**Product:** a three-pole draw-out air circuit breaker for the main feeder of low-voltage switchboards.

**Who and why**
- Panel builders and plant electricians. They must isolate, test and exchange the breaker without unbolting busbars.

**Duty**
- 1250 A, 690 V, 50/60 Hz, to IEC 60947-2; 12 kV impulse.
- Breaks 50 kA at 440 V, and carries it for one second.
- 8,000 operations with routine greasing.
- Closing speed must not depend on the operator.
- With control power dead it can still be readied, closed and opened by hand: at most ten strokes of 150 N.
- An opening order always wins. One closing order gives one closing.
- Adjustable overcurrent protection that needs no outside supply.

**Isolation**
- Connected, test and disconnected positions, reached by hand with no more than 150 N. Control circuits work in test.
- Main connections never part under load.
- Each position takes a padlock with a 5 to 8 mm shackle.
- With the breaker out, live main parts are out of reach.

**Fits**
- Shelf: four M10 bolts, 330 by 175 mm.
- Busbars 60 mm wide, holes 13.5 mm at 20 and 60 mm from the terminal's end. Poles 115 mm apart; rows 105 and 220 mm above the shelf.
- Control supply 230 V, wires to 2.5 mm². Earth cable on an M8 lug.

**Size and mass**
- 490 wide, 490 high, 450 mm deep without rear terminals.
- 80 kg complete. The part that is lifted out: 50 kg, two people.

**Business**
- 20,000 a year; factory cost 1,200 euros.
- We make switchgear. Assembly is by hand, with no fitting of parts to each other. Tool money is short, so left- and right-hand versions need a good reason.

**Design reasoning**

**What 50 kA does to the parts**

A 50 kA fault peaks near 105 kA. Between bars 115 mm apart that is 2 × 10⁻⁷ × 105,000² / 0.115 = 19 kN per metre, or 1.4 kN on a 71.5 mm conductor. The insulation must carry force as well as voltage. For 12 kV I work to 14 mm of air.

The conductors are 60 by 15 mm copper, 900 mm² and 1.4 A/mm². The narrowest section that all the current crosses is at the moving fingers' pivots, about 473 mm² and 2.6 A/mm². There 50 kA for one second is 106 A√s/mm², a rise of roughly 80 K.

**Leaving the busbars where they are**

A fixed cradle keeps the busbar terminals, and the breaker plugs into it. Each of six terminals has sprung copper fingers, eight above and eight below, which grip a breaker conductor. I put them in the cradle so that the part people lift stays lighter.

The breaker hangs on two 4 mm steel rails. Telescopic ball slides would run more easily, but the cost aim favours stamped plates in extruded grooves lined with PTFE strip. After 45 mm of racking, the rails come 245 mm further. The conductor tips then stand 6.5 mm ahead of the terminal shield, and the breaker lifts straight up by two bar grips.

**Forty-five millimetres against the jaws**

I estimate 1,000 N to slide the breaker, and 1,500 N while the jaws open. A screw pushing the breaker's underside is the simple answer. It would push 140 mm below the jaws' middle, could let the breaker skew, and would have to release it for withdrawal.

Instead an M16 screw turns a 20 mm cross shaft through 22 mm levers. Two toothed sectors of 50 mm pitch radius drive racks on the breaker's sides, and their last teeth let the racks go. The screw then pulls about 3.5 kN and needs some 7 N·m with greased threads: 100 N on a 75 mm crank, for about 9.6 turns.

That pull would bend a shaft held only at its ends to about 400 MPa, beyond mild steel's yield. Two plates therefore brace it near the middle.

Test lies 32 mm out. The conductors are then 17 mm clear of the jaws, while sliding control contacts and earth fingers still touch. Disconnected, the gap is 30 mm.

**Keeping the contacts shut**

Current squeezing through a contact spot pushes it open with roughly 3 × 10⁻⁷ × I². One large contact would see 3.3 kN. Ten parallel fingers see 33 N each, so each pole has ten.

Each main finger hinges 34 mm below its contact and 64 mm above its braid, so the current loop's own force presses the contact on. A main finger's spring gives at least 70 N at 22 or 30 mm from the hinge, so at least 45 N at the contact.

The middle two fingers make first and break last, on tungsten-copper. The others have silver-nickel pads. Open, the main contacts stand 26 mm apart. Arcs climb into a chute of thirteen 2 mm steel plates with 4 mm gaps.

**Closing without trusting the hand or the supply**

A solenoid could close the poles directly, but not with control power dead. A spring stores the work: 1,800 N charged and 600 N spent over 20 mm, about 24 J. Twin cams compress it. Seven handle strokes turn them once, and so does a 180 W motor through 192.5:1 gears, in about four seconds.

The spring straightens a toggle, which turns one shaft common to the three poles.

**Making the opening order win**

The toggle stands on a latched hook. Free the hook and the toggle folds, whatever the closing spring is doing.

The closing order reaches its latch only through a small pawl. An opening order or closed poles lift that pawl off. It can't drop in again until the closing order is taken away, so one order gives one closing.

When racking begins, a cam in the cradle lifts a bar that trips a closed breaker while the jaws still grip.

**Protection that feeds itself**

Each lower conductor passes an iron-core transformer and an air-core measuring coil. With 1,250 turns the transformer gives 1 A at rated current, which runs the trip board. Seven dials set the protection. A magnet holds the trip actuator's spring until a short pulse weakens it, so a small stored charge is enough.

**Live metal with the breaker out**

As the breaker leaves, an insulating shutter drops 31.5 mm across the six openings, and a sprung bolt locks it. Five copper fingers on each side earth the breaker from before test right through to connected.

**Made 20,000 times a year**

- The cradle's plates, the levers and the frames are stamped. Latches, charging cams and racks are case-hardened.
- Case, rear wall and shutter are compression-moulded glass polyester, which doesn't soften near hot bars as a thermoplastic would. It needs draft, ribs and cored bosses.
- Conductors are sawn from flat bar with brazed feet, cheaper than milling an L from thick copper.
- Gear wheels and bronze bushes are sintered, and covers injection-moulded.
- Racks, sectors, cheeks and guides fit either side, and all three poles are alike. Side plates, rails, mechanism plates, shield brackets and earth straps remain handed, as their bends or holes don't suit both sides.
- A floating coupling joins gearbox and cam shaft, so nobody has to align them.

Motor, freewheel, solenoids, microswitches, braids, dial switches and fasteners are bought.

**Order of assembly**

1. Braze the contacts and build the poles into the rear case.
2. Thread the front case over the pole links; add sensors with their wires, chutes and cheeks.
3. Stack the mechanism between its plates, mount it and pin the links.
4. Add handle, motor drive, trip unit, wiring and cover.
5. Build the cradle from the base up: racking drive, sides, guides, rear wall, terminals.
6. Set the breaker on its rails, push in, rack and test.

**Check against the brief**

- Width 441 of 490, height 439 of 490, depth 401 of 450 mm over the screw heads: met.
- Shelf holes 330 by 175 mm, bars 60 mm wide with 13.5 mm holes at 20 and 60 mm, poles 115 mm apart, rows at 105 and 220 mm, M8 earth bolt, 230 V control supply: met.
- Wires to 2.5 mm²: missed. The clamps' windows leave 1.6 mm above the bar, a solid wire needs 1.8 mm; they must be extended downward.
- Mass: estimated 70 kg, of which the breaker is 40 kg; to be weighed.
- 1250 A heating, 690 V at 50 and 60 Hz, 50 kA breaking and one-second carrying, 12 kV, 8,000 operations: to be tested.
- Closing speed independent of the hand; hand operation without supply: met by layout. Seven strokes, ten allowed: met. Handle force, estimated at 80 N: to be tested.
- Opening wins, one closing per order, no parting under load: met by layout, to be proved by test.
- Self-powered adjustable protection: to be tested.
- Three notched positions, control contacts 5 mm onto their strips in test, 8.5 mm slot for an 8 mm shackle: met. Crank force, about 100 N: to be tested. Push from full extension to disconnected, about 200 N against 150 N: missed.
- Live main parts out of reach: met; the closed shutter laps each opening by 14 mm.
- Cost: 1,200 euros isn't shown; parts and labour must be costed. Plain rails, sawn bars, sintered gears and shared parts serve it.

Weak spots, all still open:
- The rails' pull rises to about 200 N near full extension, and pushing a breaker back in starts just as hard. Before release, a roller must carry each rail at the front end of its lower guide, where it bears hardest, and the push must be measured at no more than 150 N. The model still lacks these rollers.
- The arcing fingers press over a 56 mm lever, so they rely more on the loop force. One spring gives at most 95 × 14 / 56 = 24 N there, against 33 N of repulsion. The loop force must be shown to cover the rest, or that spring made stronger.
- The cradle's control strips stay live, sunk 2.2 mm in lanes 2.6 mm wide, where a thin tool can touch 230 V. Unless the buyer agrees to cut that supply first, they need a shutter.

design.py (build123d, millimetres) builds the pieces and their assembly, and ends with product, the parts list, where each made piece names the folder of its shop programs. Its other words: bodies: what moves as one, the first standing still; joins: how the copies of a body hold; joints: a tree, each at 0 in the pose drawn; stops: copies that meet at the end of a range; loops: pins that close a linkage; couples: gears, screws, belts and cables; followers: pushed along until they touch; springs: their two ends; order: each copy with the way it comes from, and how far; show: about six seconds of the product at work; stands: false if it is held, hung or bolted down; mounted: what a wall, door or bench holds; yearly: how many are made in a year; spec: the ratings, loads, sizes and flows of such a product; drives: what moves each axis; tools: tool points with their payload; harnesses: wires and cables with their ends, holds and runs, cut to length. Part 1 of 8:

FILE: design.py
import functools
import itertools
import math

from build123d import *


CUT, KEEP = Mode.SUBTRACT, Mode.INTERSECT
SIDES = (-1, 1)
RIGHT, LEFT, REAR, FRONT, UP, DOWN = (1, 0, 0), (-1, 0, 0), (0, 1, 0), (0, -1, 0), (0, 0, 1), (0, 0, -1)
O = (0, 0)


def polar(centre, radius, angle):
    return centre[0] + radius * math.cos(math.radians(angle)), centre[1] + radius * math.sin(math.radians(angle))


def bearing(a, b):
    return math.degrees(math.atan2(b[1] - a[1], b[0] - a[0]))


def meet(a, ra, b, rb, side=1):
    """The joint of a link ra long from a and a link rb long from b."""
    d = math.dist(a, b)
    return polar(a, ra, bearing(a, b) + side * math.degrees(math.acos((ra * ra + d * d - rb * rb) / (2 * ra * d))))


def rel(point, origin):
    return point[0] - origin[0], point[1] - origin[1]


def carried(point, origin, angle):
    """Where a point of a lever lies, with the lever's pivot at origin and turned by angle."""
    return polar(origin, math.hypot(*point), bearing(O, point) + angle)


# ---- General. Points of mechanisms are (y, z); points on the front are (x, z).
DRAFT = 0.5
PLAY = 0.3  # beside a lever
PLATE_T, LINK_T = 4, 6
PIN_D, PIN_TIGHT, PIN_RUN = 8, 8.03, 8.2
PIVOT_PIN_L, ROLLER_PIN_L, JOINT_PIN_L, FLAG_PIN_L, PIN_HEAD_D, PIN_HEAD_T = 8.5, 12.4, 14.6, 16.4, 12, 2
RELIEF_R = 0.5  # at the shoulders of hardened pins
ANCHOR_D = 4  # pins that springs hook on
DOWEL_FIT = 0.02  # dowels are pressed into holes reamed this much under size
ANCHOR_HOLE, DOWEL_HOLE = ANCHOR_D - DOWEL_FIT, PIN_D - DOWEL_FIT
LIGHT_SPRING_D, LIGHT_SPRING_L, LATCH_WIRE = 5, 20, 0.7
RETURN_SPRING_D, RETURN_SPRING_L = 8, 50
OPENING_WIRE, RESET_WIRE, RETURN_WIRE = 2.8, 0.7, 1  # a hooked spring's length is taken between the middles of its end coils
SHAFT_D, SHAFT_RUN, SHAFT_TUBE = 20, 20.2, (20.6, 25)
AXLE_D, AXLE_RUN, AXLE_TUBE = 12, 12.1, (12.4, 16)  # sleeves are precision tube, EN 10305: bore, outside
BUSH_WALL, BUSH_FIT, JOURNAL_PLAY = 2, 0.04, 0.05  # oil-filled bronze bushes; pressing them in closes their bores by the fit, to the nominal size
PILOTS, PILOT_DEEP = {2.9: 2.5, 4.2: 3.6, 4.8: 4.2, 6.3: 5.7}, 20  # for tapping screws in SMC and BMC, at the mouth; each ST6.3 goes 18 deep, 13 of it full thread
CRANK_R = 22  # short levers on the cross shaft and the pole shaft

# ---- Cradle
HALF_W, HEIGHT = 220.5, 439
SIDE_IN, SIDE_BEND = 201, 4
SIDE_OUT = SIDE_IN + PLATE_T
SIDE_FRONT, SIDE_TOP, SIDE_EAR_TOP = 7, 354, 372
FLANGE_Y = 360
FLANGES_Z = ((6, 68), (148, 209), (257, 346))
FLANGE_HOLE_X, FLANGE_SCREWS_Z, FLANGE_PEG_Z, FLANGE_CORNER = HALF_W - 7, (33.5, 179, 273.5), 301.5, 2.5
DARTS_Z, DART_LEG = (17, 54, 161.5, 197.5, 288, 317.5), 9
FEET_Y, FOOT_HOLE = ((159, 240), (269, 284)), 4.2
BASE_T, BASE_FRONT, BASE_LIP = 3, 40, 45
BASE_SCREWS = ((84, 20), (108, 20), (187, 23), (335, 25))
EARTH_BOLT = (130, 20)
SHOE_IN, SHOE_T, SHOE_W, SHOE_Z, SHOE_END, SHOE_LEAD, SHOE_SUNK = 192.5, 4, 40, 173, 12, 2, 0.2  # a copper bar on each pair of lugs, outside the rail
EARTH_Y, EARTH_SPRING_T, EARTH_FINGERS, EARTH_ARM, EARTH_PRESS = 280, 2, 5, 52, 2
EARTH_SCREWS = [(EARTH_Y, SHOE_Z + s * SHOE_W / 4) for s in SIDES]
MOUNT_X, MOUNT_Y = (-167.5, 162.5), (90, 265)  # mounting pattern 330 x 175
GUIDE_IN, GUIDE_H, GUIDE_L, GROOVE_IN, GROOVE_W, GROOVE_DEEP, LINER_T = 184, 15, 305, 187.5, 4.5, 3.5, 0.5
GUIDES = ((43, 53), (40, 202))  # front end and middle height of the lower and the upper guide
GUIDE_HOLES, GUIDE_SUNK = ((7, 111, 292), (23, 111, 262)), 1
RAIL_IN, RAIL_FRONT, RAIL_Z = 187.75, 40, (57.6, 197.2)
FINGER_HOLE_Y = (54, 82)  # behind each rail's front tab: three fingers hook in and pull the rails out
RACK_TRAVEL, TEST_TRAVEL, DRAW_TRAVEL = 45, 32, 245
RAIL_STOP = (105, 124)
HAND_HOLD_Y, HAND_HOLD_Z, HAND_HOLD_HALF, GRIP_DEEP, GRIP_T = 229, (309, 345), 44, 11, 2.5
GRIP_SCREWS = [(s * 30, 354) for s in SIDES]
TIE_Y, TIE_SCREWS = (140, 170), ((147, 72), (163, 72))
LUGS_Y, LUG_Z, LUG_D, LUG_THREAD = (125, 250), 178, 12, 10
HOOD_Y, HOOD_Z, HOOD_T, HOOD_EAR_T, HOOD_SCREW_Z = (129, 307), 312.5, 3, 4, 322
HOOD_SCREWS = [(y, HOOD_SCREW_Z) for y in (113, 317)]
SHIELD_Y, SHIELD_Z, SHIELD_T, SHIELD_SCREW = 17, (356, 396.5), 2, (210, 383)
SHIELD_SEAM_Y, SHIELD_REAR, SHIELD_FIELD, SHIELD_STEP = 38, 96, (201, 78), 0.4
SHIELD_RIBS_X = (-175, -105, -35, 35, 105, 175)
BRACKET_T, BRACKET_SCREWS, BRACKET_HOLE, BRACKET_END = 2, ((142, 364), (182, 364)), 5.1, 189
BLOCK_Y, BLOCK_Z, BLOCK_W, BLOCK_TIER, BLOCK_STEP, ENTRY_DEEP = 84, 396.5, 10, 13.7, 2.3, 6.2
BLOCK_RAIL_Y, BLOCK_RAIL_Z = 117, (6.5, 36.5)  # the rail's edges, above the foot of a block
BLOCK_H, BLOCK_RIDGE_Y = 3 * BLOCK_TIER + 0.4, -9
BARB, CLIP_ARM_T, END_PLATE_T, PEG_D, PEG_W = 0.35, 1, 1, 1.8, 1.7
BLOCK_GROUPS = ((-198.5, 3, 10, 0), (-159.5, 4, 11, -2.5), (-96, 5, 10, 0), (-25.5, 5, 10, 0), (48.5, 15, 10, 0))  # left end, count, pitch, drop
WIRE_X, WIRE_V, TOOL_V, CHANNEL_Y = 2.3, 10, 3.2, (-6.5, -1.1)  # a tier's openings, above its foot, and the wires' channel behind the tiers
CLAMP_T, CLAMP_HALF, CLAMP_U, CLAMP_WINDOW = 0.5, 4.05, (7, 20.25), (2, 2.6)  # a cage clamp's front and rear, behind its tier's face
CLAMP_SEAT, CLAMP_WALL = CLAMP_U[1] + CLAMP_T, 1.4  # the wall behind it
TERMINAL_BAR_U, TERMINAL_BAR_V, TERMINAL_BAR_NOTCH = (6, 25), (7.8, 8.8), 3
MODULES = {  # three sliding contacts for each accessory: their x, and the terminal block that they are wired to
    "SDE": (-141, 5), "OF1": (-124, 7), "OF2": (-107, 8), "OF3": (-90, 9), "OF4": (-73, 10), "MX": (-3.5, 15), "XF": (13.5, 16), "MCH": (149, 28),
}
DECKS_X, DECK_WAYS, DECK_PITCH, DECK_W, DECK_TOP = [x for x, _ in MODULES.values()], 3, 5.3, 16.8, 353.5
DECK_Y, DECK_FLOOR, WAY_W, TAB_W, STRIP_W, LANE_W, LANE_MOUTH, WIPER_W = 60.5, (347.5, 350), 4.1, 2.8, 2.4, 2.6, 4.5, 1.6
STRIP_T, TRACK_Y, TRACK_Z, STRIP_SUNK, STRIP_TAIL = 0.5, (63, 106), 357.5, 2.2, 9  # the cradle's strips stay live, and lie between ribs out of a finger's reach
HOLDER_Y, HOLDER_Z, HOLDER_TOP, HOLDER_SCREW_Z = 57, 360.5, 368.5, 365
WIPER_T, WIPER_TAB, WIPE_Y, WIPER_PRESS = 0.8, (DECK_Y + 2.4, 339), 100, 3

# ---- Fascia and racking drive
FASCIA_HALF, FASCIA_Y, FASCIA_T, STRIP_HALF, STRIP_Z, BLANK_END = 200, 6, 2.5, 154, (3, 41.5), -76.5
FASCIA_SCREWS = ((-167, 29.5, 14), (167, 17.5, 12.5))  # with the diameter of each well
BLANK_SCREWS = ((-114, 10.5), (-114, 33.5))
DRIVE_Z = 22
HOLLOWS_X, HOLLOW_R, HOLLOW_DEEP, SOCKET_D, SOCKET_END = ((-74, -10.5), (73, 94), (101, 153)), 30, 5, 18, 20
FASCIA_RIBS_X = (-140, -82, 83.5)
TAB_X, RELEASE_X, POINTER_X, CRANK_X = -54, -26, 32, 127.5
TAB_TRAVEL, RELEASE_TRAVEL, RELEASE_CORE, RELEASE_BAYS = 12, 5, 2.8, (1.2, 10.7)
CROSS_SHAFT = (235, 33)
SECTOR_MODULE, SECTOR_TEETH, SECTOR_IN, SECTOR_T, SECTOR_STUB = 4, 25, 178.3, 5, 2.5
SECTOR_R = SECTOR_MODULE * SECTOR_TEETH / 2
SECTOR_SWING = math.degrees(RACK_TRAVEL / SECTOR_R)
RACK_LEVER_ANGLE = -90 - SECTOR_SWING / 2
RACK_LEVER_PIN = polar(CROSS_SHAFT, CRANK_R, RACK_LEVER_ANGLE)
NUT_Y, NUT_L, NUT_HALF, SCREW_PITCH, SCREW_END = 125, 30, 22, 2, 168
THRUST_T, THRUST_HALF, BEARER_IN, SCREW_TAIL_L = 6, 17.5, 13.5, 12.4
SCREW_SHOULDER, DOG_Y, DOG_D, DOG_L = SCREW_END + THRUST_T + 0.2, 71.3, 5, 36
SCREW_THREAD, SOCKET_AF, SOCKET_DEEP = (NUT_Y - NUT_L / 2 - 8, SCREW_END - 1.1), 10.2, 14
RACK_LINK_L = math.dist((NUT_Y, DRIVE_Z), RACK_LEVER_PIN)
NOTCH_Z, NOTCH_T, NOTCH_EDGE, NOTCH_Y = 3.1, 3, -72, 132
NOTCH_SCREWS = [(s * 15, y) for s in SIDES for y in (-8, 8)]
TAB_GUIDE = (TAB_X - 4.2, 92)  # x, y of a pin that backs the padlock tab
TAB_TOP, KEEPER_D = 36, 5
TAB_KEEPER = (TAB_GUIDE[1] - 4, TAB_TOP + KEEPER_D / 2 + 0.5)  # a pin in the interlock cam holds the tab's rear down
POSITION_PAWL = (TAB_GUIDE[0] - 27, 75)  # x, y
POINTER_D, POINTER_Y, MARKS_X, MARK_PITCH = 27.6, (FASCIA_T + 0.3, FASCIA_T + 2.3), 50.5, 12.5
POINTER_ANGLE = bearing((POINTER_X, 0), (MARKS_X, MARK_PITCH))
POSITIONS = {0: POINTER_ANGLE, TEST_TRAVEL: 0, RACK_TRAVEL: -POINTER_ANGLE}  # connected, test, disconnected: how far the breaker is out, and where the arrow points
POINTER_ROD_D, POINTER_ROD_Y, POINTER_ARM_Y, POINTER_ARM_L, POINTER_BEND, POINTER_BUSH_D, RAMP_X = 3.9, 33, 76, 18, 6, 6, 38
CRANK_END, CRANK_DIP = 150.2, 1.5  # stowed, the crank dips under the cross shaft
CRANK_GRIP_L, CRANK_THROW, CRANK_REACH, CRANK_TONGUE, CRANK_RIVET, SPINDLE_D = 58, 75, 104, 6, 5, 16  # in use, its arm turns ahead of the disconnected breaker


def nut_travel(out):
    """How far the block has run when the breaker is racked out so far."""
    y, z = polar(CROSS_SHAFT, CRANK_R, RACK_LEVER_ANGLE + math.degrees(out / SECTOR_R))
    return y - math.sqrt(RACK_LINK_L**2 - (z - DRIVE_Z) ** 2) - NUT_Y


def crank_z(y):
    """The height of the stowed crank's axis."""
    return DRIVE_Z - y * math.tan(math.radians(CRANK_DIP))


# ---- Main circuit
POLE_PITCH = 115
POLES_X = (-POLE_PITCH, 0, POLE_PITCH)
WEB_X = POLE_PITCH / 2  # walls between the poles
POLE_WALLS_X = [k * WEB_X for k in (-3, -1, 1, 3)]
BAR_W, BAR_T, BAR_LEAD, LOWER_Z, UPPER_Z = 60, 15, 1.5, 105, 220
HEEL_T, HEEL_H, HEEL_SCREW_X = 12, 20, 15
HEEL_UP = (BAR_T + HEEL_H) / 2
CONDUCTOR_Y, TERMINAL_Y = (229, 300.5), (306, 451)
WALL_Y = (FLANGE_Y + PLATE_T, 371)
WALL_RIBS_Z = (62, 162.5, 263)
POCKET_Y, POCKET_W, POCKET_H, POCKET_FLOOR = (285.5, 347), 49.5, 50, 7
CLUSTER_N, CLUSTER_T, CLUSTER_PITCH, CLUSTER_L, CLUSTER_H = 8, 6, 6.1, 61, 11
CLUSTER_LEAF_T, CLUSTER_LEAVES = 0.8, (0, 0.82)
SHUTTER_Y, SHUTTER_T, SHUTTER_DROP, SHUTTER_POSTS_Z = 279.8, 2.5, 31.5, (135, 185)  # shut, it laps the screen's windows by 14
ROCKER, ROCKER_PIN, ROCKER_L, ROCKER_ANGLE, ROCKER_SWING = (165, 224), 40, 118, 11, 15.5
SHUTTER_SPRING_X, SHUTTER_SPRING_L = -WEB_X, 66  # midway between two poles
BOLT_X, BOLT_PIVOT, BOLT_Z, BOLT_CREST, BOLT_CREST_R = WEB_X - PLATE_T / 2, (283, 26), 56, (232, 66), 5  # a bolt locks the shut shutter until the breaker rides over its tail
BOLT_EYE, BOLT_EYE_R, BOLT_HOOKED, BOLT_SPRING_X = (0, -15), 4, 4.5, WEB_X - 1.2

# ---- Case and poles
CASE_Y, SPLIT_Y, CASE_Z = (104, 273), 215, (62, 354)
CASE_HALF, RIM_HALF, RIM_Z, BAY_HALF = 173, 184, 293, 52
CHEEK_OUT = CASE_HALF + PLATE_T
SIDE_RIBS, BARRIER_SLOT, BARRIER_Z = ((250, 4), (271, 7)), 3, (300, 352)
FRONT_RIBS, FRONT_RIB_T, FRONT_RIB_H = ((153, 153, 66, 332), (75, 75, 66, 160), (75, 75, 200, 297), (55, 169, 101, 101), (75, 128, 297, 297)), 4, 6  # x and z at their ends
FRONT_WALL, BACK_WALL, BEAM_Z = (127, 135), (241, 250), (330, 344)
CASE_SCREWS = [(s * x, z) for s in SIDES for x in (WEB_X, 165) for z in (70, 250)]
CHEEK_SCREWS = ((150, 138), (190, 138), (259, 147), (150, 198), (190, 198), (259, 198))
CHEEK_FEET, CHEEK_FOOT_Z, CARRY_Y, CARRY_HALF, CARRY_OUT, CARRY_Z = ((110, 124), (254, 270)), 50, 154, 41, 15, (211, 230, 261)  # the breaker stands on four feet, and is carried above its centre of mass
CARRY_D, CARRY_BEND, CARRY_RIB_H = 8, 10, 1  # behind the grips the case's ribs are low, and leave 19 for the fingers
UNIT_X, UNIT_SCREWS_Z, UNIT_Y = 118, (101, 169), 113  # bosses for trip unit and motor
CARRIER, CARRIER_FACE, CARRIER_BACK = (SPLIT_Y, 138), -14, -27
CARRIER_HALF, CARRIER_CHEEK_T, CARRIER_LUG, CARRIER_DOWEL, FINGER_STOP = 33, 3, (-23, 89), (-20.5, 38), (-11, 14)
CARRIER_BUSH_X, CARRIER_BUSH_D, CARRIER_BUSH_L = CARRIER_HALF + CARRIER_CHEEK_T + 0.5, 12, 5.5
CARRIER_BORES = ((PIN_D + 0.15, CARRIER_LUG), (6, CARRIER_DOWEL))
FINGER_PIVOT, FINGER_PIN_D, FINGER_PIN_L, FINGER_EYE = (0, 48), 10, 75, 11  # two thirds of the way from braid to contact, so that a fault current presses the contacts on
FINGERS, FINGER_PITCH, BLADE_T, FINGER_SPACER_T, FINGER_HALF, FINGER_ENDS, FINGER_SPRING_L = 10, 6.03, 2, 2, 8, (-24, 121), 16
FINGER_SHIM_T = 1.8  # one at each end of the stack leaves the fingers 0.4 of play
FINGER_SPRINGS_V, FINGER_SWING = (70, 78, 70, 78, 70, 62, 70, 78, 70, 78), 7
PAD_T, PAD_H, PAD_W, PAD_CROWN, HORN_T, ARCING_UP = 3, 10, 5, 0.3, 2, 22
BRAID_W, BRAID_T, BRAID_END_T, BRAID_END_L, BRAID_V, BRAID_NECK, BRAID_KNEE = 5.8, 12, 9, 8, -16, -17, -34  # a braid's ends are pressed solid
BUFFER_X, BUFFER_V, BUFFER_SIZE, BUFFER_SEAT = 25, 68, (16, 18), 3
HOUSE_HALF, HOUSE_Z, HOUSE_BACK, HOUSE_T, LINK_SLOT_Z = 14.5, (180, 248), ((146, 203), (154, 219)), 3, (197, 232)  # the case closes round each pair of pole levers
RACK_SCREWS, DECK_SCREW_Z = ((218, 97), (236, 97), (254, 97)), 337
CHUTE_HALF, CHUTE_IN, CHUTE_Y, CHUTE_Z = 50.5, 43.5, (141, 236), 264
CHUTE_SCREWS_Y, LID_Y, LID_Z = (121, 257), (130, 247), 348
LEDGE_HALF, SKIRT_PLAY = BAY_HALF + 2, 0.4  # a chute's skirt lies on ledges in the case, and shuts the way past it
LID_SCREWS = [(s * 47, y) for s in SIDES for y in (140.5, 231)]
SPLITTERS, SPLITTER_Y, SPLITTER_PITCH, SPLITTER_T, SPLITTER_Z, DIFFUSER_H = 13, 153, 6, 2, 272, 8
SENSOR_W, SENSOR_H, SENSOR_R, SENSOR_DEEP, SENSOR_WALL, SENSOR_LID_T = 96, 70.4, 12.5, 25.2, 1.8, 1.6
SENSOR_SCREWS, SENSOR_LEADS_W, SLEEVE_GAP, SLEEVE_T = ((-30, 42), (30, 42)), 10, 0.4, 1.4
CORE_T, CORE_W, SPOOL_T, SUPPLY_L, SUPPLY_BUILD = 5, 10, 0.9, 60, 4.9
SUPPLY_Y, MEASURING_Y, LIMB_Z, FORMER_SIZE, FORMER_SECTION = BACK_WALL[1] + 10.4, BACK_WALL[1] + SENSOR_DEEP - 3, 22, (86, 42), (8, 4)
TUNNEL, TUNNEL_D = (-WEB_X, 172), 11  # takes the sensors' wires to the front
TONGUES_Z, TONGUE_W, TONGUE_H, TONGUE_R = ((80, 158), (186, 240), (260, 342)), 3.6, 6, 1.5  # the halves overlap between the poles
LAPS_Z, LAP_X = ((84, 240), (260, 290)), (167.2, 170)  # and in the side walls
WIRE_COVER_T, WIRE_COVER_SCREWS = 1, [(x + u, 198) for x in POLES_X for u, _ in SENSOR_SCREWS]
TIE_SCREW, TIE_SADDLE = 6.5, 4  # of a cable tie mount
REAR_TIES, FRONT_TIES = [(x, TUNNEL[1]) for x in (-88, -27, 88)], ((-90, 313, 0), (-55, 313, 0), (0, 313, 0), (140, 278, 90), (140, 208, 90), (-80, 180, 0))
MOTOR_BOND, CHEEK_BOND, BOND_NOTCH_Z, RING_LUG_T = (131, 140), (130, 152), 160, 0.8  # screws for the earth wire
STRAP_W, STRAP_T, STRAP_JOG, STRAP_Y, STRAP_WASHER_T = 20, 3, 155, 117, 1.6  # two copper straps earth the mechanism
FRAME_BONDS = {-1: (70, 118), 1: (89, 106)}
STRAP_BONDS = {s: (STRAP_Y, z) for s, (_, z) in FRAME_BONDS.items()}

# ---- Mechanism
FRAME_IN = 40
FRAME_OUT = FRAME_IN + PLATE_T
FRAME_TOP, FRAME_SCREWS_Z = 290, (135, 279)
PAIR_IN = LINK_T / 2 + PLAY  # pairs of plates astride a middle link
POLE_SHAFT, CAM_SHAFT, LEVER_SHAFT, LATCH_SHAFT, ABUTMENT = (106, 238), (78, 152), (28, 139), (-2, 216), (134, 100)
TRIP_SHAFT, CLOSE_SHAFT, FLAG_PIVOT = (14, 270), (50, 270), (40, 203)
JOURNALS_X, CAP_SCREW = (-165, -WEB_X, WEB_X, 165), 20
POLE_CRANK, TOGGLE_CRANK, STOP_CRANK = polar(O, 40, -80), polar(O, 34, -112), polar(O, 22, 87)
POLE_PIN, TOGGLE_END = carried(POLE_CRANK, POLE_SHAFT, 0), carried(TOGGLE_CRANK, POLE_SHAFT, 0)
POLE_LINK_L, LOWER_LINK_L, UPPER_LINK_L = 53.6, 44, 47.5
CARRIER_PIN = meet(CARRIER, math.hypot(*CARRIER_LUG), POLE_PIN, POLE_LINK_L, -1)
OPEN_ANGLE = bearing(CARRIER, CARRIER_PIN) - bearing(O, CARRIER_LUG)
HOOK_PIN, HOOK_SWING = polar(LEVER_SHAFT, 48, 80), 36
KNEE = meet(HOOK_PIN, LOWER_LINK_L, TOGGLE_END, UPPER_LINK_L)
TOGGLE_OPEN, TOGGLE_CLOSED = bearing(HOOK_PIN, KNEE), 12  # closed, the knee is 2 past centre
TOGGLE_TAIL, TOGGLE_SAG, KICKER_ARM = polar(O, 20, -110), 22, 30  # on its way under the push pin the toggle sags so far against the hook
CAM_R, CAM_BASE, CAM_IN, CAM_T, CAM_NOSE, CAM_FLATS = 38.5, 14.5, 17.5, 7.8, 132, 117.5
CAM_BORE = (SHAFT_D + 0.05, 16.05)  # diameter, across the flats
TIMING_IN, TIMING_R, TIMING_ANGLE, TIMING_LEAN = 27.8, 26, 55, 12
LEVER_IN, ROLLER_D, ROLLER_W, ROLLER_ARM = 13.2, 16, 8, 46
CAM_ROLLER = meet(LEVER_SHAFT, ROLLER_ARM, CAM_SHAFT, CAM_R + ROLLER_D / 2)
LEVER_SWING = bearing(LEVER_SHAFT, CAM_ROLLER) - bearing(LEVER_SHAFT, meet(LEVER_SHAFT, ROLLER_ARM, CAM_SHAFT, CAM_BASE + ROLLER_D / 2))
PUSH_PIN, SPRING_PIN = polar(LEVER_SHAFT, 80, 58.1 + LEVER_SWING), polar(LEVER_SHAFT, 39, -84)
GUIDE_SEAT, GUIDE_EYE, GUIDE_D, BAR_SEAT, SEAT_T, SPIGOT_L = 19, 10.1, 12, 6, 3, 6
SPRING_BARS = (polar(ABUTMENT, 12, -90), polar(ABUTMENT, 12.4, 90))
CLOSING_SPRING_L = math.dist(SPRING_PIN, ABUTMENT) - GUIDE_SEAT - BAR_SEAT - 2 * SEAT_T
LATCH_ROLLER, LATCH_ROLLER_D, HOOK_R, HOOK_FACE = polar(LEVER_SHAFT, 63.5, 97), 10, 62, 138
HALF_SHAFT_D, HALF_SHAFT_BITE, PADDLE_ARM, LATCH_TIP_W = 10, 15, 14, 10.5
LATCH_SHAFT_D, LATCH_RUN, LATCH_TUBE, BOSS_D, BOSS_L = 10, 10.1, (10.4, 14), 14, 8
SPACER_D, SPACER_BORE, OVERSWING = 10, 15, 7  # the pole shaft may swing so far into the buffers
SPACERS = ((-2, 150), (119, 171), polar(carried(STOP_CRANK, POLE_SHAFT, -OVERSWING), SPACER_D, bearing(O, STOP_CRANK) - OVERSWING - 90))
OPENING_X, OPENING_LEVER_X, OPENING_ANGLE = -76, -92, -118
OPENING_PIN = polar(POLE_SHAFT, CRANK_R, OPENING_ANGLE)
OPENING_SPRING_L = math.dist(OPENING_PIN, LATCH_SHAFT) - (PIN_D + LATCH_SHAFT_D) / 2 - OPENING_WIRE
RESET_X, RESET_PIN = 10.2, carried(TOGGLE_TAIL, HOOK_PIN, TOGGLE_OPEN)
RESET_SPRING_L = math.dist(RESET_PIN, SPACERS[1]) - (ANCHOR_D + SPACER_D) / 2 - RESET_WIRE
RATCHET_IN, RATCHET_R, RATCHET_ROOT, RATCHET_TEETH, HOLDING_T = 45.3, 30, 25, 14, 3
RATCHET_PITCH, PAWL_TOE = 360 / RATCHET_TEETH, 34.5  # a pawl's toe lies so many degrees ahead of its pivot
DRIVE_PAWL, HOLD_PAWL, PAWL_R = 110, 55, 40  # angles of the pawls' pivots about the cam shaft
HANDLE_IN, HANDLE_SWING, HANDLE_STOP = 53.7, 58, polar(CAM_SHAFT, 38, 260)
HANDLE_SCREWS = (polar(O, 30, 165), polar(O, 60, 150))
RETURN_X, RETURN_PIN = 62, polar(CAM_SHAFT, 22, -20)
RETURN_ANCHOR = (RETURN_PIN[0], RETURN_PIN[1] - RETURN_SPRING_L - ANCHOR_D - RETURN_WIRE)
PAWL_TAIL, PAWL_TAIL_R, DRIVE_PAWL_LIFT = 12, 3.5, -1.4
HOLD_PAWL_AT, DRIVE_PAWL_AT = polar(CAM_SHAFT, PAWL_R, HOLD_PAWL), polar(CAM_SHAFT, PAWL_R, DRIVE_PAWL)
HOLD_PAWL_EYE, DRIVE_PAWL_EYE = polar(HOLD_PAWL_AT, PAWL_TAIL, HOLD_PAWL), polar(DRIVE_PAWL_AT, PAWL_TAIL, DRIVE_PAWL + DRIVE_PAWL_LIFT)
EYE_TO_ANCHOR = PAWL_TAIL_R + LIGHT_SPRING_L + ANCHOR_D / 2
HOLD_PAWL_ANCHOR, DRIVE_PAWL_ANCHOR = polar(HOLD_PAWL_EYE, EYE_TO_ANCHOR, HOLD_PAWL + 90), polar(DRIVE_PAWL_EYE, EYE_TO_ANCHOR, DRIVE_PAWL + 75)
PADDLE_W, PADDLE_ARM_W, PADDLE_EYE, PADDLE_HUB, PADDLE_BORE = 8, 4.2, 14, 15, HALF_SHAFT_D + 0.02
INTERLOCK_X, INTERLOCK_PINS, INTERLOCK_FOOT, INTERLOCK_LIFT = -FRAME_OUT - PLATE_T - 0.2, ((TRIP_SHAFT[0] + PADDLE_ARM, 244), (100, 112)), CHEEK_FOOT_Z + 0.5, 4.2
TRIP_EYE = polar(TRIP_SHAFT, PADDLE_EYE, 90)
TRIP_ANCHOR = polar(TRIP_EYE, EYE_TO_ANCHOR, 0)
CLOSING_COIL_X, CATCH_X, CATCH_ANGLE, CATCH_UP, CATCH_L = 20, 36.7, 70, 12, 30  # the closing pawl pulls a pin that goes through the closing shaft
CATCH_NECK, CATCH_STOP = polar(CLOSE_SHAFT, CATCH_UP + 2.1 - CATCH_L, CATCH_ANGLE), carried((-12.4, ANCHOR_D), CLOSE_SHAFT, CATCH_ANGLE)
CATCH_HOOKED = 2.6  # the spring meets the pin at a slant
CLOSE_ANCHOR = polar(CATCH_NECK, CATCH_HOOKED + LIGHT_SPRING_L + ANCHOR_D / 2, 195)
CLAW, CLAW_H, CLAW_EYE, CLAW_SOLE, CLAW_LIFT_Z = (56.5, 279), 3.8, (64, 284), 241, 274.4  # the pawl's tooth, its spring's eye, and the faces that lift it
CLAW_ANCHOR = polar(CLAW_EYE, EYE_TO_ANCHOR, -35)
LATCH_PIN, CLOSING_LATCH_EYE = (20, 240), (63, 232)
LATCH_ANCHOR, CLOSING_LATCH_ANCHOR = polar(LATCH_PIN, LIGHT_SPRING_L + ANCHOR_D, 0), polar(CLOSING_LATCH_EYE, EYE_TO_ANCHOR, -12)
FLAG_R, FLAG_ARM_X, FLAG_SWING, FLAG_EYE = 59.5, -37, 10.5, (26, 196)
FLAG_ANCHOR = polar(FLAG_EYE, EYE_TO_ANCHOR, -90)
DRIVER_R, FLAG_DRIVER, LOCK_DRIVER, POLE_SWING = 22, -98, -165, 55.4  # two pins stand out of the pole shaft at these angles
LOCK_PIVOT, LOCK_TIP, LOCK_SWING = (72, 230), (56, CLAW_SOLE - PAWL_TAIL_R), 19
LIFT_PIN_X, LIFT_PIN_D, LIFT_PIN_L = 36.2, 3, 24
LIFT_PIN_HOLE = LIFT_PIN_D - DOWEL_FIT
SWITCH_ANGLE, SWITCH_FLAT, SWITCH_T, SWITCH_TIP, SWITCH_HOLES = 135, 8, 10.3, (6.3, 10.75), ((-11.1, 5.15), (11.1, -5.15))
SWITCH_LEADS, STRIKER_T, FAULT_SWITCH_X, FAULT_PRESS, FIN_T = (-7.5, -9.5), 4.5, -138, 1.7, 4.2
SWITCH_AT = carried(SWITCH_TIP, polar(POLE_SHAFT, SWITCH_FLAT, SWITCH_ANGLE), SWITCH_ANGLE - 90)
SWITCH_SCREWS = [carried(hole, SWITCH_AT, SWITCH_ANGLE + 90) for hole in SWITCH_HOLES]
SWITCHES_X = (-FRAME_IN, SWITCH_T - FRAME_IN, FRAME_IN - SWITCH_T, FRAME_IN - 2 * SWITCH_T)
FOOT_T = 3
SHELF_T, SHELF_SCREWS = 2, ((0, 283), (50, 283))
BUTTON_GUIDE_Y, BUTTON_GUIDE_SCREWS, BUTTON_GUIDE_PILOT = (-7.5, 4), ((-2.5, 239), (-2.5, 257)), 6.5
COIL_STROKE, COIL_H, COIL_EAR = 4.6, 36, 16

# ---- Trip actuator: a magnet holds the armature against the spring until a pulse in the winding weakens it
YOKE_T, YOKE_W, YOKE_HALF, ACTUATOR_EAR = FOOT_T / 2, 26, 12.5, 20.5
CORE_D, POLE_FACE_D, MAGNET_T, POLE_PIECE_L, ARMATURE_L = 16, 11, 3, 4, 20
ARMATURE_AT = YOKE_T + MAGNET_T + POLE_PIECE_L
YOKE_TOP = ARMATURE_AT + ARMATURE_L + COIL_STROKE
BOBBIN_T, BOBBIN_D, WINDING_D, BOBBIN_PEGS = 1.2, CORE_D + 2.4, 24, [(s * 10, 0) for s in SIDES]
WINDING_END, PUSH_BAR_W, PUSH_BAR_T, ACTUATOR_SPRING_L = YOKE_TOP - 2 * BOBBIN_T, 4, 2, 22
ACTUATOR_SEAT, ACTUATOR_SCREWS = YOKE_TOP + YOKE_T + ACTUATOR_SPRING_L, [(0, s * ACTUATOR_EAR) for s in SIDES]

# ---- Charging drive: three spur stages, 192.5 to 1, and a freewheel on the cam shaft
GEAR_X, GEAR_PLATE_T, GEAR_ROOM, GEAR_AXLE_D = 85.5, 3, 27, 6
GEAR_IN, GEAR_OUT, MOTOR_X = GEAR_X + GEAR_PLATE_T, GEAR_X + GEAR_PLATE_T + GEAR_ROOM, GEAR_X + 2 * GEAR_PLATE_T + GEAR_ROOM
STAGES, PINION_TEETH, GEAR_SHIFT = ((0.7, 72), (1, 66), (1.25, 70)), 12, 0.35  # module and the wheel's teeth, from the motor on
STAGE_CENTRES = [module * (teeth + PINION_TEETH) / 2 for module, teeth in STAGES]
WHEELS_X, BACKLASH = ((111, GEAR_OUT - PLAY), (105.2, 110), (96.2, 104.2)), 0.04  # in modules, off each tooth
MOTOR_AT, SECOND_AXLE = (68, 108), polar(CAM_SHAFT, STAGE_CENTRES[2], 180)
FIRST_AXLE = meet(SECOND_AXLE, STAGE_CENTRES[1], MOTOR_AT, STAGE_CENTRES[0], -1)
GEAR_AXES = (MOTOR_AT, FIRST_AXLE, SECOND_AXLE, CAM_SHAFT)
MOTOR_D, MOTOR_L, MOTOR_PILOT, MOTOR_SHAFT_D, MOTOR_TAGS = 52, 50, 14, 4, (42, 5)  # tags: behind the face, and to each side
MOTOR_SCREWS = [polar(O, s * 18, bearing(FIRST_AXLE, MOTOR_AT) + 90) for s in SIDES]
HUB_D, HUB_BORE, HUB_GRIP, FREEWHEEL_D, FREEWHEEL_W = 20, (12.4, 8.05), 13, 47, 14
COUPLING_X, COUPLING_GRIP, COUPLING_BORE, COUPLING_TONGUE, HUB_FLATS = GEAR_X - 16, 12, (AXLE_D + 1.4, 10.05), (11, 8), CAM_FLATS + 90
SLIP_RING_D, HUB_FLANGE_T, GUARD_T = FREEWHEEL_D + 2, 1.5, 1.8  # the ring slips as the motor runs down against the closing latch
SLIP_RING_FIT = 0.03
FREEWHEEL_SEAT = SLIP_RING_D - SLIP_RING_FIT
PILLARS, PILLAR_D, PILLAR_BORE, GEAR_FEET = ((36, 194), (6, 112), (98, 98)), 8, 10, ((136, 76), (136, 178))
LIMIT_R, LIMIT_LIFT, LIMIT_ANGLE, LIMIT_CAM_X = 16, 2, 135, (MOTOR_X + 2.5, MOTOR_X + 8)
LIMIT_AT = carried(SWITCH_TIP, polar(CAM_SHAFT, LIMIT_R - LIMIT_LIFT, LIMIT_ANGLE), LIMIT_ANGLE - 90)
LIMIT_SCREWS = [carried(hole, LIMIT_AT, LIMIT_ANGLE + 90) for hole in SWITCH_HOLES]

# ---- Front
COVER_Y, COVER_T, COVER_WELL, NOSE_HALF, NOSE_Z, NOSE_DRAFT, NOSE_BLEND = 34, 2.5, 5, 153, (77.5, 335.5), 2, 1
STRIP_Y, FACE_Y, CROWN_Y = -18.5, -20, -25
COVER_SCREWS = ((-174, 341), (-WEB_X, 344), (174, 341), (-163, 70.5), (163, 70.5))
COVER_SHAFTS = (((-WEB_X, 345.5), 13, 15), *[((s * x, z), 15.5, high) for s in SIDES for x, z, high in ((175.25, 344, 18), (164.25, 69.5, 15))])
OFF_X, ON_X, BUTTON_Z, BUTTON_D, BUTTON_Y, BUTTON_TRAVEL, FLAG_Z = -23, 30.5, 248, 23, -21.5, 7, 203
HANDLE_SLOT, SLOT_WALLS_Y, SCOOP_R = (56, 79.5, 80, 314), (-5, 30), 12
SLOT_WELL = (93, 102.5)  # depth and top of the trough that closes the slot under the handle
FLAG_WINDOW = (27, 9.5)
DECK_NOTCHES = ((-150.5, -63.6), (-14, 41), (133, 165))
TRIP_WINDOW = (-143.5, -92.5, 88, 261)
RESET_BUTTON, RESET_END, RESET_FLOOR = (-142, 284.5), -6, FACE_Y + 2
NAMEPLATE, NAMEPLATE_SUNK = (92.5, 150.5, 82, 155), 0.4
COUNTER, COUNTER_WINDOW, COUNTER_LEDGE, COUNTER_SEAT = (-66, 172), (17.5, 9), 1, 1.4
COVER_GROOVES_X, COVER_RIBS_X = (62, 100), (-105, -75, 75, 105)
TRIP_FACE_Y, DIAL_FIELD_Y, TRIP_SPLIT_Y, TRIP_BOARD_Y, TRIP_BACK_Y = -18, -14.5, -10, -5, 58
DIALS = [(x, z) for x in (-132, -117) for z in (140, 123.5, 107)] + [(-102, 123.5)]
LAMPS = [(-135 + 8 * k, 249) for k in range(4)] + [(-99, 146)]
TEST_KEY, TEST_BUTTON, TEST_SOCKET = (-103.5, 249), (-102, 114.5), (-102.5, 104.5)
DIAL_PIP, DIAL_PIP_W = (-124.5, 115.5), 2.4  # stands between four dials, and backs their lid
KEY_PIN, KEY_TRAVEL = 2.35, 0.55
DIAL_LID_HINGE, DIAL_LID_Z, KNUCKLE_L = (-16.4, 151.5), 96, 6
DIAL_STEP, DIAL_SET = 36, -3  # of nine steps, counted from the middle one
LID_PIN_D, LID_PIN_RUN, LID_PIN_L = 1.5, 1.7, 8
TRIP_SCREWS_Z, BOARD_T, PLUG_TOP, DIAL_FIELD_TOP = (92.5, 236), 1.6, 95.5, 154
TRIP_FINGER_X, STRIKER_Y = RESET_BUTTON[0] + 5.5, TRIP_SHAFT[0] + PAWL_TAIL_R  # the actuator strikes a finger of the trip bar
FAULT_SWITCH_AT = (STRIKER_Y + STRIKER_T + SWITCH_TIP[1] - FAULT_PRESS, RESET_BUTTON[1] - SWITCH_TIP[0])  # the actuator's striker holds it pressed
FAULT_SWITCH_SCREWS = [carried(hole, FAULT_SWITCH_AT, 90) for hole in SWITCH_HOLES]
SENSOR_PLUG_Z, ACTUATOR_PLUG_Z, HOUSING_TIE, FIN_Y = 186, 204, (-135, 228), FAULT_SWITCH_AT[0] - 8.3
PLUG_NOTCH_Y, PLUG_NOTCH_Z = TRIP_BOARD_Y + BOARD_T + 6, (SENSOR_PLUG_Z - 14, ACTUATOR_PLUG_Z + 4.5)
TRIP_EARS_Z, TRIP_EAR_H = (105, 165), 12
TRIP_EARS = [(s * 32.5 - UNIT_X, z) for s in SIDES for z in TRIP_EARS_Z]


# ---------------------------------------------------------------- sketches and features


def face_of(edges):
    face = Face(Wire(edges))
    return Sketch([face if face.normal_at().Z > 0 else -face])


def outline(*corners):
    """A closed outline through corners (u, v) or (u, v, radius)."""
    ends = []
    for k, corner in enumerate(corners):
        before, here, after = (Vector(*corners[(k + i) % len(corners)][:2]) for i in (-1, 0, 1))
        if len(corner) < 3 or not corner[2]:
            ends.append((here, None, here))
            continue
        a, b = (before - here).normalized(), (after - here).normalized()
        half = math.radians(a.get_angle(b)) / 2
        run = corner[2] / math.tan(half)
        ends.append((here + a * run, here + (a + b).normalized() * corner[2] * (1 / math.sin(half) - 1), here + b * run))
    edges = []
    for (start, middle, end), (following, _, _) in zip(ends, ends[1:] + ends[:1]):
        if middle is not None:
            edges.append(Edge.make_three_point_arc(start, middle, end))
        if (following - end).length > 1e-6:
            edges.append(Edge.make_line(end, following))
    return face_of(edges)


def symmetric(*right_half):
    """An outline from its right half, listed from the bottom up."""
    return outline(*right_half, *[(-c[0], *c[1:]) for c in reversed(right_half) if c[0]])


def rect(u0, u1, v0, v1, radius=0):
    return outline((u0, v0, radius), (u1, v0, radius), (u1, v1, radius), (u0, v1, radius))


def centred(at, width, height, radius=0):
    return rect(at[0] - width / 2, at[0] + width / 2, at[1] - height / 2, at[1] + height / 2, radius)


def discs(diameter, *centres):
    return Sketch([Face(Wire.make_circle(diameter / 2, Plane((*c[:2], 0)))) for c in centres])


def several(sketches):
    return Sketch([face for sketch in sketches for face in sketch.faces()])


def lever_outline(*eyes):
    """Tangents round circles (centre, radius), anticlockwise; a negative radius is a hollow."""
    normals = [bearing(a, b) - math.degrees(math.acos((ra - rb) / math.dist(a, b))) for (a, ra), (b, rb) in zip(eyes, eyes[1:] + eyes[:1])]
    edges = []
    for k, ((centre, radius), following) in enumerate(zip(eyes, eyes[1:] + eyes[:1])):
        start, end = normals[k - 1], normals[k]
        turn = (end - start) % 360 if radius > 0 else -((start - end) % 360)
        edges.append(Edge.make_three_point_arc(*(polar(centre, radius, start + turn * f) for f in (0, 0.5, 1))))
        edges.append(Edge.make_line(polar(centre, radius, end), polar(*following, end)))
    return face_of(edges)


def bent(thickness, radius, *path):
    """The section of a sheet bent along a centre line, with that inside radius."""
    left, right = [], []
    for k, point in enumerate(path):
        into = bearing(path[max(k - 1, 0)], path[max(k, 1)])
        turn = (bearing(point, path[k + 1]) - into + 180) % 360 - 180 if 0 < k < len(path) - 1 else 0
        reach = thickness / 2 / math.cos(math.radians(turn / 2))
        for side, edge in ((1, left), (-1, right)):
            edge.append((*polar(point, side * reach, into + turn / 2 + 90), turn and radius + thickness * (turn * side < 0)))
    return outline(*right, *reversed(left))


def flatted(diameter, across, angle=0):
    """A circle with two flats, which lie along the angle."""
    with BuildSketch() as section:
        Circle(diameter / 2)
        Rectangle(2 * diameter, across, rotation=angle, mode=KEEP)
    return section.sketch


def holes(diameter, *centres):
    add(discs(diameter, *centres), mode=CUT)


def pad(plane, sketch, amount, mode, draft, blend, corners):
    way = plane.z_dir * math.copysign(1, amount)
    faces = [face if amount > 0 else -face for face in (plane * sketch).faces()]
    prisms = extrude(Sketch(faces), abs(amount), dir=way, mode=Mode.PRIVATE if draft or blend else mode).solids()
    if draft:
        prisms = [prism.draft([face for face in prism.faces() if abs(face.normal_at().dot(way)) < 0.5], Plane(plane.origin, z_dir=way), draft) for prism in prisms]
    if corners:
        prisms = [prism.fillet(corners, [edge for edge in prism.edges() if abs((edge % 0.5).dot(way)) > 0.5]) for prism in prisms]
    if blend:
        prisms = [prism.fillet(blend, prism.faces().sort_by(Axis(plane.origin, way))[-1].edges()) for prism in prisms]
    if draft or blend:
        add(prisms, mode=mode)


def along_x(sketch, start, end, mode=Mode.ADD, draft=0, blend=0, corners=0):
    """Extrudes a sketch in (y, z); with draft it narrows toward the end. corners rounds the drafted edges, and blend those at the end."""
    pad(Plane.YZ.offset(start), sketch, end - start, mode, draft, blend, corners)


def along_y(sketch, start, end, mode=Mode.ADD, draft=0, blend=0, corners=0):
    """Extrudes a sketch in (x, z)."""
    pad(Plane.XZ.offset(-start), sketch, start - end, mode, draft, blend, corners)


def along_z(sketch, start, end, mode=Mode.ADD, draft=0, blend=0, corners=0):
    """Extrudes a sketch in (x, y)."""
    pad(Plane.XY.offset(start), sketch, end - start, mode, draft, blend, corners)


def turned(*profile, mode=Mode.ADD):
    """Revolves a profile of (radius, z) about z."""
    return revolve(Plane.XZ * outline(*profile), Axis.Z, mode=mode)


def stepped(start, *steps, edge=0.5, relief=0):
    """Revolves a shaft from start through steps (diameter, end), with chamfered ends. A relief rounds each inside corner into the shoulder, which then still seats on a sharp hole."""
    profile = []
    for (below, z), (above, _) in zip(steps, steps[1:]):
        neck, floor = min(below, above) / 2, z + math.copysign(relief, above - below)
        groove = [(neck, floor, relief), (neck + 2 * relief, floor, relief), (neck + 2 * relief, z)] if relief else [(neck, z)]
        profile += [*groove, (above / 2, z)] if above > below else [(below / 2, z), *reversed(groove)]
    first, last, end = steps[0][0] / 2, steps[-1][0] / 2, steps[-1][1]
    return turned((0, start), (first - edge, start), (first, start + edge), *profile, (last, end - edge), (last - edge, end), (0, end))


def countersinks(size, depth, *places, sunk=0):
    """Clearance holes for ISO 10642 screws, whose heads are sunk that far."""
    with Locations(*places):
        CounterSinkHole(0.55 * size, 1.12 * size + sunk, depth, 90)


def on_x(x, point, angle=0):
    """Places a flat piece across the x axis, its underside at x."""
    return Location(Plane((x, *point), x_dir=(0, *polar(O, 1, angle)), z_dir=RIGHT))


def facing(point, way):
    return Location(Plane(point, x_dir=REAR if abs(Vector(way).normalized().X) > 0.999 else Vector(RIGHT).project_to_plane(Plane((0, 0, 0), z_dir=way)), z_dir=way))


def between(a, b):
    return facing(a, Vector(b) - Vector(a))


# ---------------------------------------------------------------- standard parts and springs

PAN_HEADS = {2.2: (4.2, 1.8), 2.9: (5.5, 2.4), 3: (5.6, 2.4), 4: (8, 3.1), 4.2: (8, 3.5), 4.8: (9.1, 4), 5: (9.5, 3.7), 6: (12, 4.6), 6.3: (12, 5.2)}
LOCK_NUTS, CLINCH_NUTS, CLINCH_HOLE = {3: (5.5, 2.4, 4), 8: (13, 6.8, 9.2)}, {3: (6.3, 1.5), 4: (7.9, 2), 5: (8.7, 2)}, {3: 4.2, 4: 5.4, 5: 6.4}
E_CLIPS = {6: (12, 0.7), 7: (14, 0.9), 8: (16, 1), 9: (18.5, 1.1)}

@functools.cache
def make_pan_screw(size, length):
    head, high = PAN_HEADS[size]
    tip = (0.38 * size, 0.12 * size) if size == int(size) else (0.1 * size, 0.8 * size)  # machine screw or tapping screw
    with BuildPart() as screw:
        turned((0, -length), (tip[0], -length), (size / 2, tip[1] - length), (size / 2, 0), (head / 2, 0), (head / 2, high, 0.58 * high), (0, high))
        for angle in (0, 90):
            recess = Plane.XZ.rotated((0, 0, angle)) * symmetric((0.08 * head, 0.3 * high), (0.28 * head, high))
            extrude(recess, 0.06 * head, both=True, mode=CUT)
    return screw.part


@functools.cache
def make_countersunk_screw(size, length):
    with BuildPart() as screw:
        turned((0, -length), (0.4 * size, -length), (size / 2, 0.1 * size - length), (size / 2, -0.62 * size), (1.12 * size, 0), (0, 0))
        with BuildSketch():
            RegularPolygon(0.31 * size, 6, major_radius=False)
        extrude(amount=-0.44 * size, mode=CUT)
    return screw.part


def make_earth_bolt():
    with BuildPart() as bolt:
        with BuildSketch():
            RegularPolygon(6.5, 6, major_radius=False)
        extrude(amount=5.3)
        along_z(discs(8, O), 0, -20)
    return bolt.part


def make_earth_nut():
    with BuildPart() as nut:
        with BuildSketch():
            RegularPolygon(6.5, 6, major_radius=False)
            holes(8, O)
        extrude(amount=6.8)
    return nut.part


@functools.cache
def make_lock_nut(size):
    flats, hexagon, high = LOCK_NUTS[size]
    with BuildPart() as nut:
        with BuildSketch():
            RegularPolygon(flats / 2, 6, major_radius=False)
        extrude(amount=hexagon)
        turned((0, hexagon), (0.47 * flats, hexagon), (0.4 * flats, high), (0, high))
        along_z(discs(size, O), 0, high, CUT)
    return nut.part


@functools.cache
def make_clinch_nut(size):
    outside, high = CLINCH_NUTS[size]
    with BuildPart() as nut:
        turned((size / 2, -0.9), (CLINCH_HOLE[size] / 2, -0.9), (CLINCH_HOLE[size] / 2, 0), (outside / 2, 0), (outside / 2, high), (size / 2, high))
    return nut.part


@functools.cache
def make_dowel(diameter, length):
    with BuildPart() as dowel:
        stepped(0, (diameter, length), edge=diameter / 10)
    return dowel.part


@functools.cache
def make_ring(bore, outside, length):
    """A washer or roller, or the room that a coil spring fills."""
    with BuildPart() as ring:
        with BuildSketch():
            Circle(outside / 2)
            holes(bore, O)
        extrude(amount=length)
    return ring.part


@functools.cache
def make_e_clip(groove):
    outside, thickness = E_CLIPS[groove]
    with BuildPart() as clip:
        with BuildSketch():
            Circle(outside / 2)
            holes(groove, O)
            add(rect(0, outside, -0.42 * groove, 0.42 * groove), mode=CUT)
        extrude(amount=thickness)
    return clip.part


@functools.cache
def make_flanged_bush(bore, length, flange):
    with BuildPart() as bush:
        turned((bore / 2, 1 - length), (bore / 2 + 1, 1 - length), (bore / 2 + 1, 0), (flange / 2, 0), (flange / 2, 1), (bore / 2, 1))
    return bush.part


@functools.cache
def make_necked_pin(diameter, length):
    """Grooved pin DIN 1469 C; the origin is the middle of the neck that takes a spring's loop."""
    width = 0.35 * diameter
    with BuildPart() as pin:
        stepped(1.5 * width - length, (diameter, -width / 2), (0.6 * diameter, width / 2), (diameter, 1.5 * width), edge=diameter / 10)
    return pin.part


@functools.cache
def make_lid_pin():
    with BuildPart() as pin:
        with BuildSketch():
            Circle(LID_PIN_D / 2)
            holes(LID_PIN_D - 0.6, O)
            add(rect(0, LID_PIN_D, -0.1, 0.1), mode=CUT)
        extrude(amount=-LID_PIN_L)
    return pin.part


@functools.cache
def make_crank_rivet():
    grip, shank, head, high = CRANK_TONGUE + 2 * PLATE_T, CRANK_RIVET / 2, 0.875 * CRANK_RIVET, 0.6 * CRANK_RIVET
    with BuildPart() as rivet:
        turned((0, -grip - high), (head, -grip - high, high - 0.1), (head, -grip), (shank, -grip), (shank, 0), (head, 0), (head, high, high - 0.1), (0, high))
    return rivet.part


# wire, outside, active coils, free length, fitted length
CLOSING_SPRING = (6.3, 40, 7, 101, CLOSING_SPRING_L)  # presses: 1800 N charged, 600 N discharged
FINGER_SPRING = (1.1, 6, 7, 18.4, FINGER_SPRING_L)  # presses: 43 N open, 70 to 95 N closed
OPENING_SPRING = (OPENING_WIRE, 19, 19, 68, OPENING_SPRING_L)  # pulls: 140 N open, 300 N closed
RESET_SPRING = (RESET_WIRE, 5.4, 65, 51, RESET_SPRING_L)
RETURN_SPRING = (RETURN_WIRE, RETURN_SPRING_D, 32, 42, RETURN_SPRING_L)
SHUTTER_SPRING = (0.5, 6, 36, 26, SHUTTER_SPRING_L)
ACTUATOR_SPRING = (1.1, 8, 13, 37, ACTUATOR_SPRING_L)  # presses: 52 N held, 44 N as the latch lets go, 36 N fired; the magnet holds about 70 N
LIGHT_SPRING = (0.5, LIGHT_SPRING_D, 18, 15, LIGHT_SPRING_L)
LATCH_SPRING = (LATCH_WIRE, 5.4, 12, 16, LIGHT_SPRING_L - LATCH_WIRE)  # pulls: 6.5 to 15 N, against the drag of the half-shaft


def coil_spring(sizes):
    wire, outside, _, _, fitted = sizes
    return make_ring(outside - 2 * wire, outside, fitted)


def make_closing_spring():
    return coil_spring(CLOSING_SPRING)


def make_opening_spring():
    return coil_spring(OPENING_SPRING)


def make_finger_spring():
    return coil_spring(FINGER_SPRING)


def make_reset_spring():
    return coil_spring(RESET_SPRING)


def make_return_spring():
    return coil_spring(RETURN_SPRING)


def make_shutter_spring():
    return coil_spring(SHUTTER_SPRING)


def make_actuator_spring():
    return coil_spring(ACTUATOR_SPRING)


def make_light_spring():
    return coil_spring(LIGHT_SPRING)


def make_latch_spring():
    return coil_spring(LATCH_SPRING)


def headed_pin(length, hard=False):
    with BuildPart() as pin:
        stepped(-length, (PIN_TIGHT, 0), (PIN_HEAD_D, PIN_HEAD_T), relief=RELIEF_R * hard)
    return pin.part


def make_pivot_pin():
    return headed_pin(PIVOT_PIN_L)


def make_joint_pin():
    return headed_pin(JOINT_PIN_L, hard=True)


def make_roller_pin():
    return headed_pin(ROLLER_PIN_L, hard=True)


def make_flag_pin():
    return headed_pin(FLAG_PIN_L)


def make_link_pin():
    with BuildPart() as pin:
        stepped(-JOINT_PIN_L - 3, (PIN_D, 0), (PIN_HEAD_D, PIN_HEAD_T), relief=RELIEF_R)
        clip_grooves(7, PIN_D, -JOINT_PIN_L - 0.1)
    return pin.part


# ---------------------------------------------------------------- cradle: frame

SIDE_HOLES = {  # for accessories and interlocks, by diameter
    4.5: ((15, 278), (25, 268), (14, 268), (15, 258), (25, 248), (15, 238), (25, 228), (15, 218), (18, 168)),
    5.2: ((332, 291), (261, 291), (168, 289), (90, 268), (65, 268), (114, 191), (114, 141), (314, 12), (83, 317), (102, 319)),
    7: ((313, 54),),
    8: ((196, 255), (76, 204), (107, 54)),
    9: ((251, 165), (161, 116), (177, 87), (17, 51), EARTH_BOLT),
}
SIDE_NOSES = {  # the two plates differ at the upper front corner: edge, and holes (diameter, centres)
    -1: (((SIDE_FRONT, SIDE_TOP, 3), (SIDE_FRONT, 332, 3), (24, 324, 2), (SIDE_FRONT, 317, 3)), (7, (30, 324), (61, 324))),
    1: (((SIDE_FRONT + 3, SIDE_TOP, 3), (SIDE_FRONT + 3, 314, 2), (SIDE_FRONT, 311, 2)), (4.5, (30, 324))),
}
GUIDE_SCREWS_AT = [(y + along, z) for (y, z), row in zip(GUIDES, GUIDE_HOLES) for along in row]
GRIP_SCREWS_AT = [(HAND_HOLD_Y + y, z) for y, z in GRIP_SCREWS]


def hand_hold(wall=0):
    low, top = HAND_HOLD_Z
    return symmetric((HAND_HOLD_HALF + wall, low - wall, 3 + wall), (HAND_HOLD_HALF + wall, top + wall, 8 + wall))


def darts(s, below):
    """The ridges that are pressed across the flange's bend, that far below the plate's outer face."""
    crest, ridge = (s * (SIDE_OUT + DART_LEG / 2), FLANGE_Y - DART_LEG / 2), PLATE_T + 0.5
    apex, root = ridge * (math.sqrt(2) - 1) - below * math.sqrt(2), -DART_LEG - 2
    section = symmetric((apex - root, root), (0, apex, ridge - below))
    return [extrude(Plane((*crest, z), (0, 0, s), (s, 1, 0)) * section, 2 * DART_LEG, both=True, mode=Mode.PRIVATE) for z in DARTS_Z]
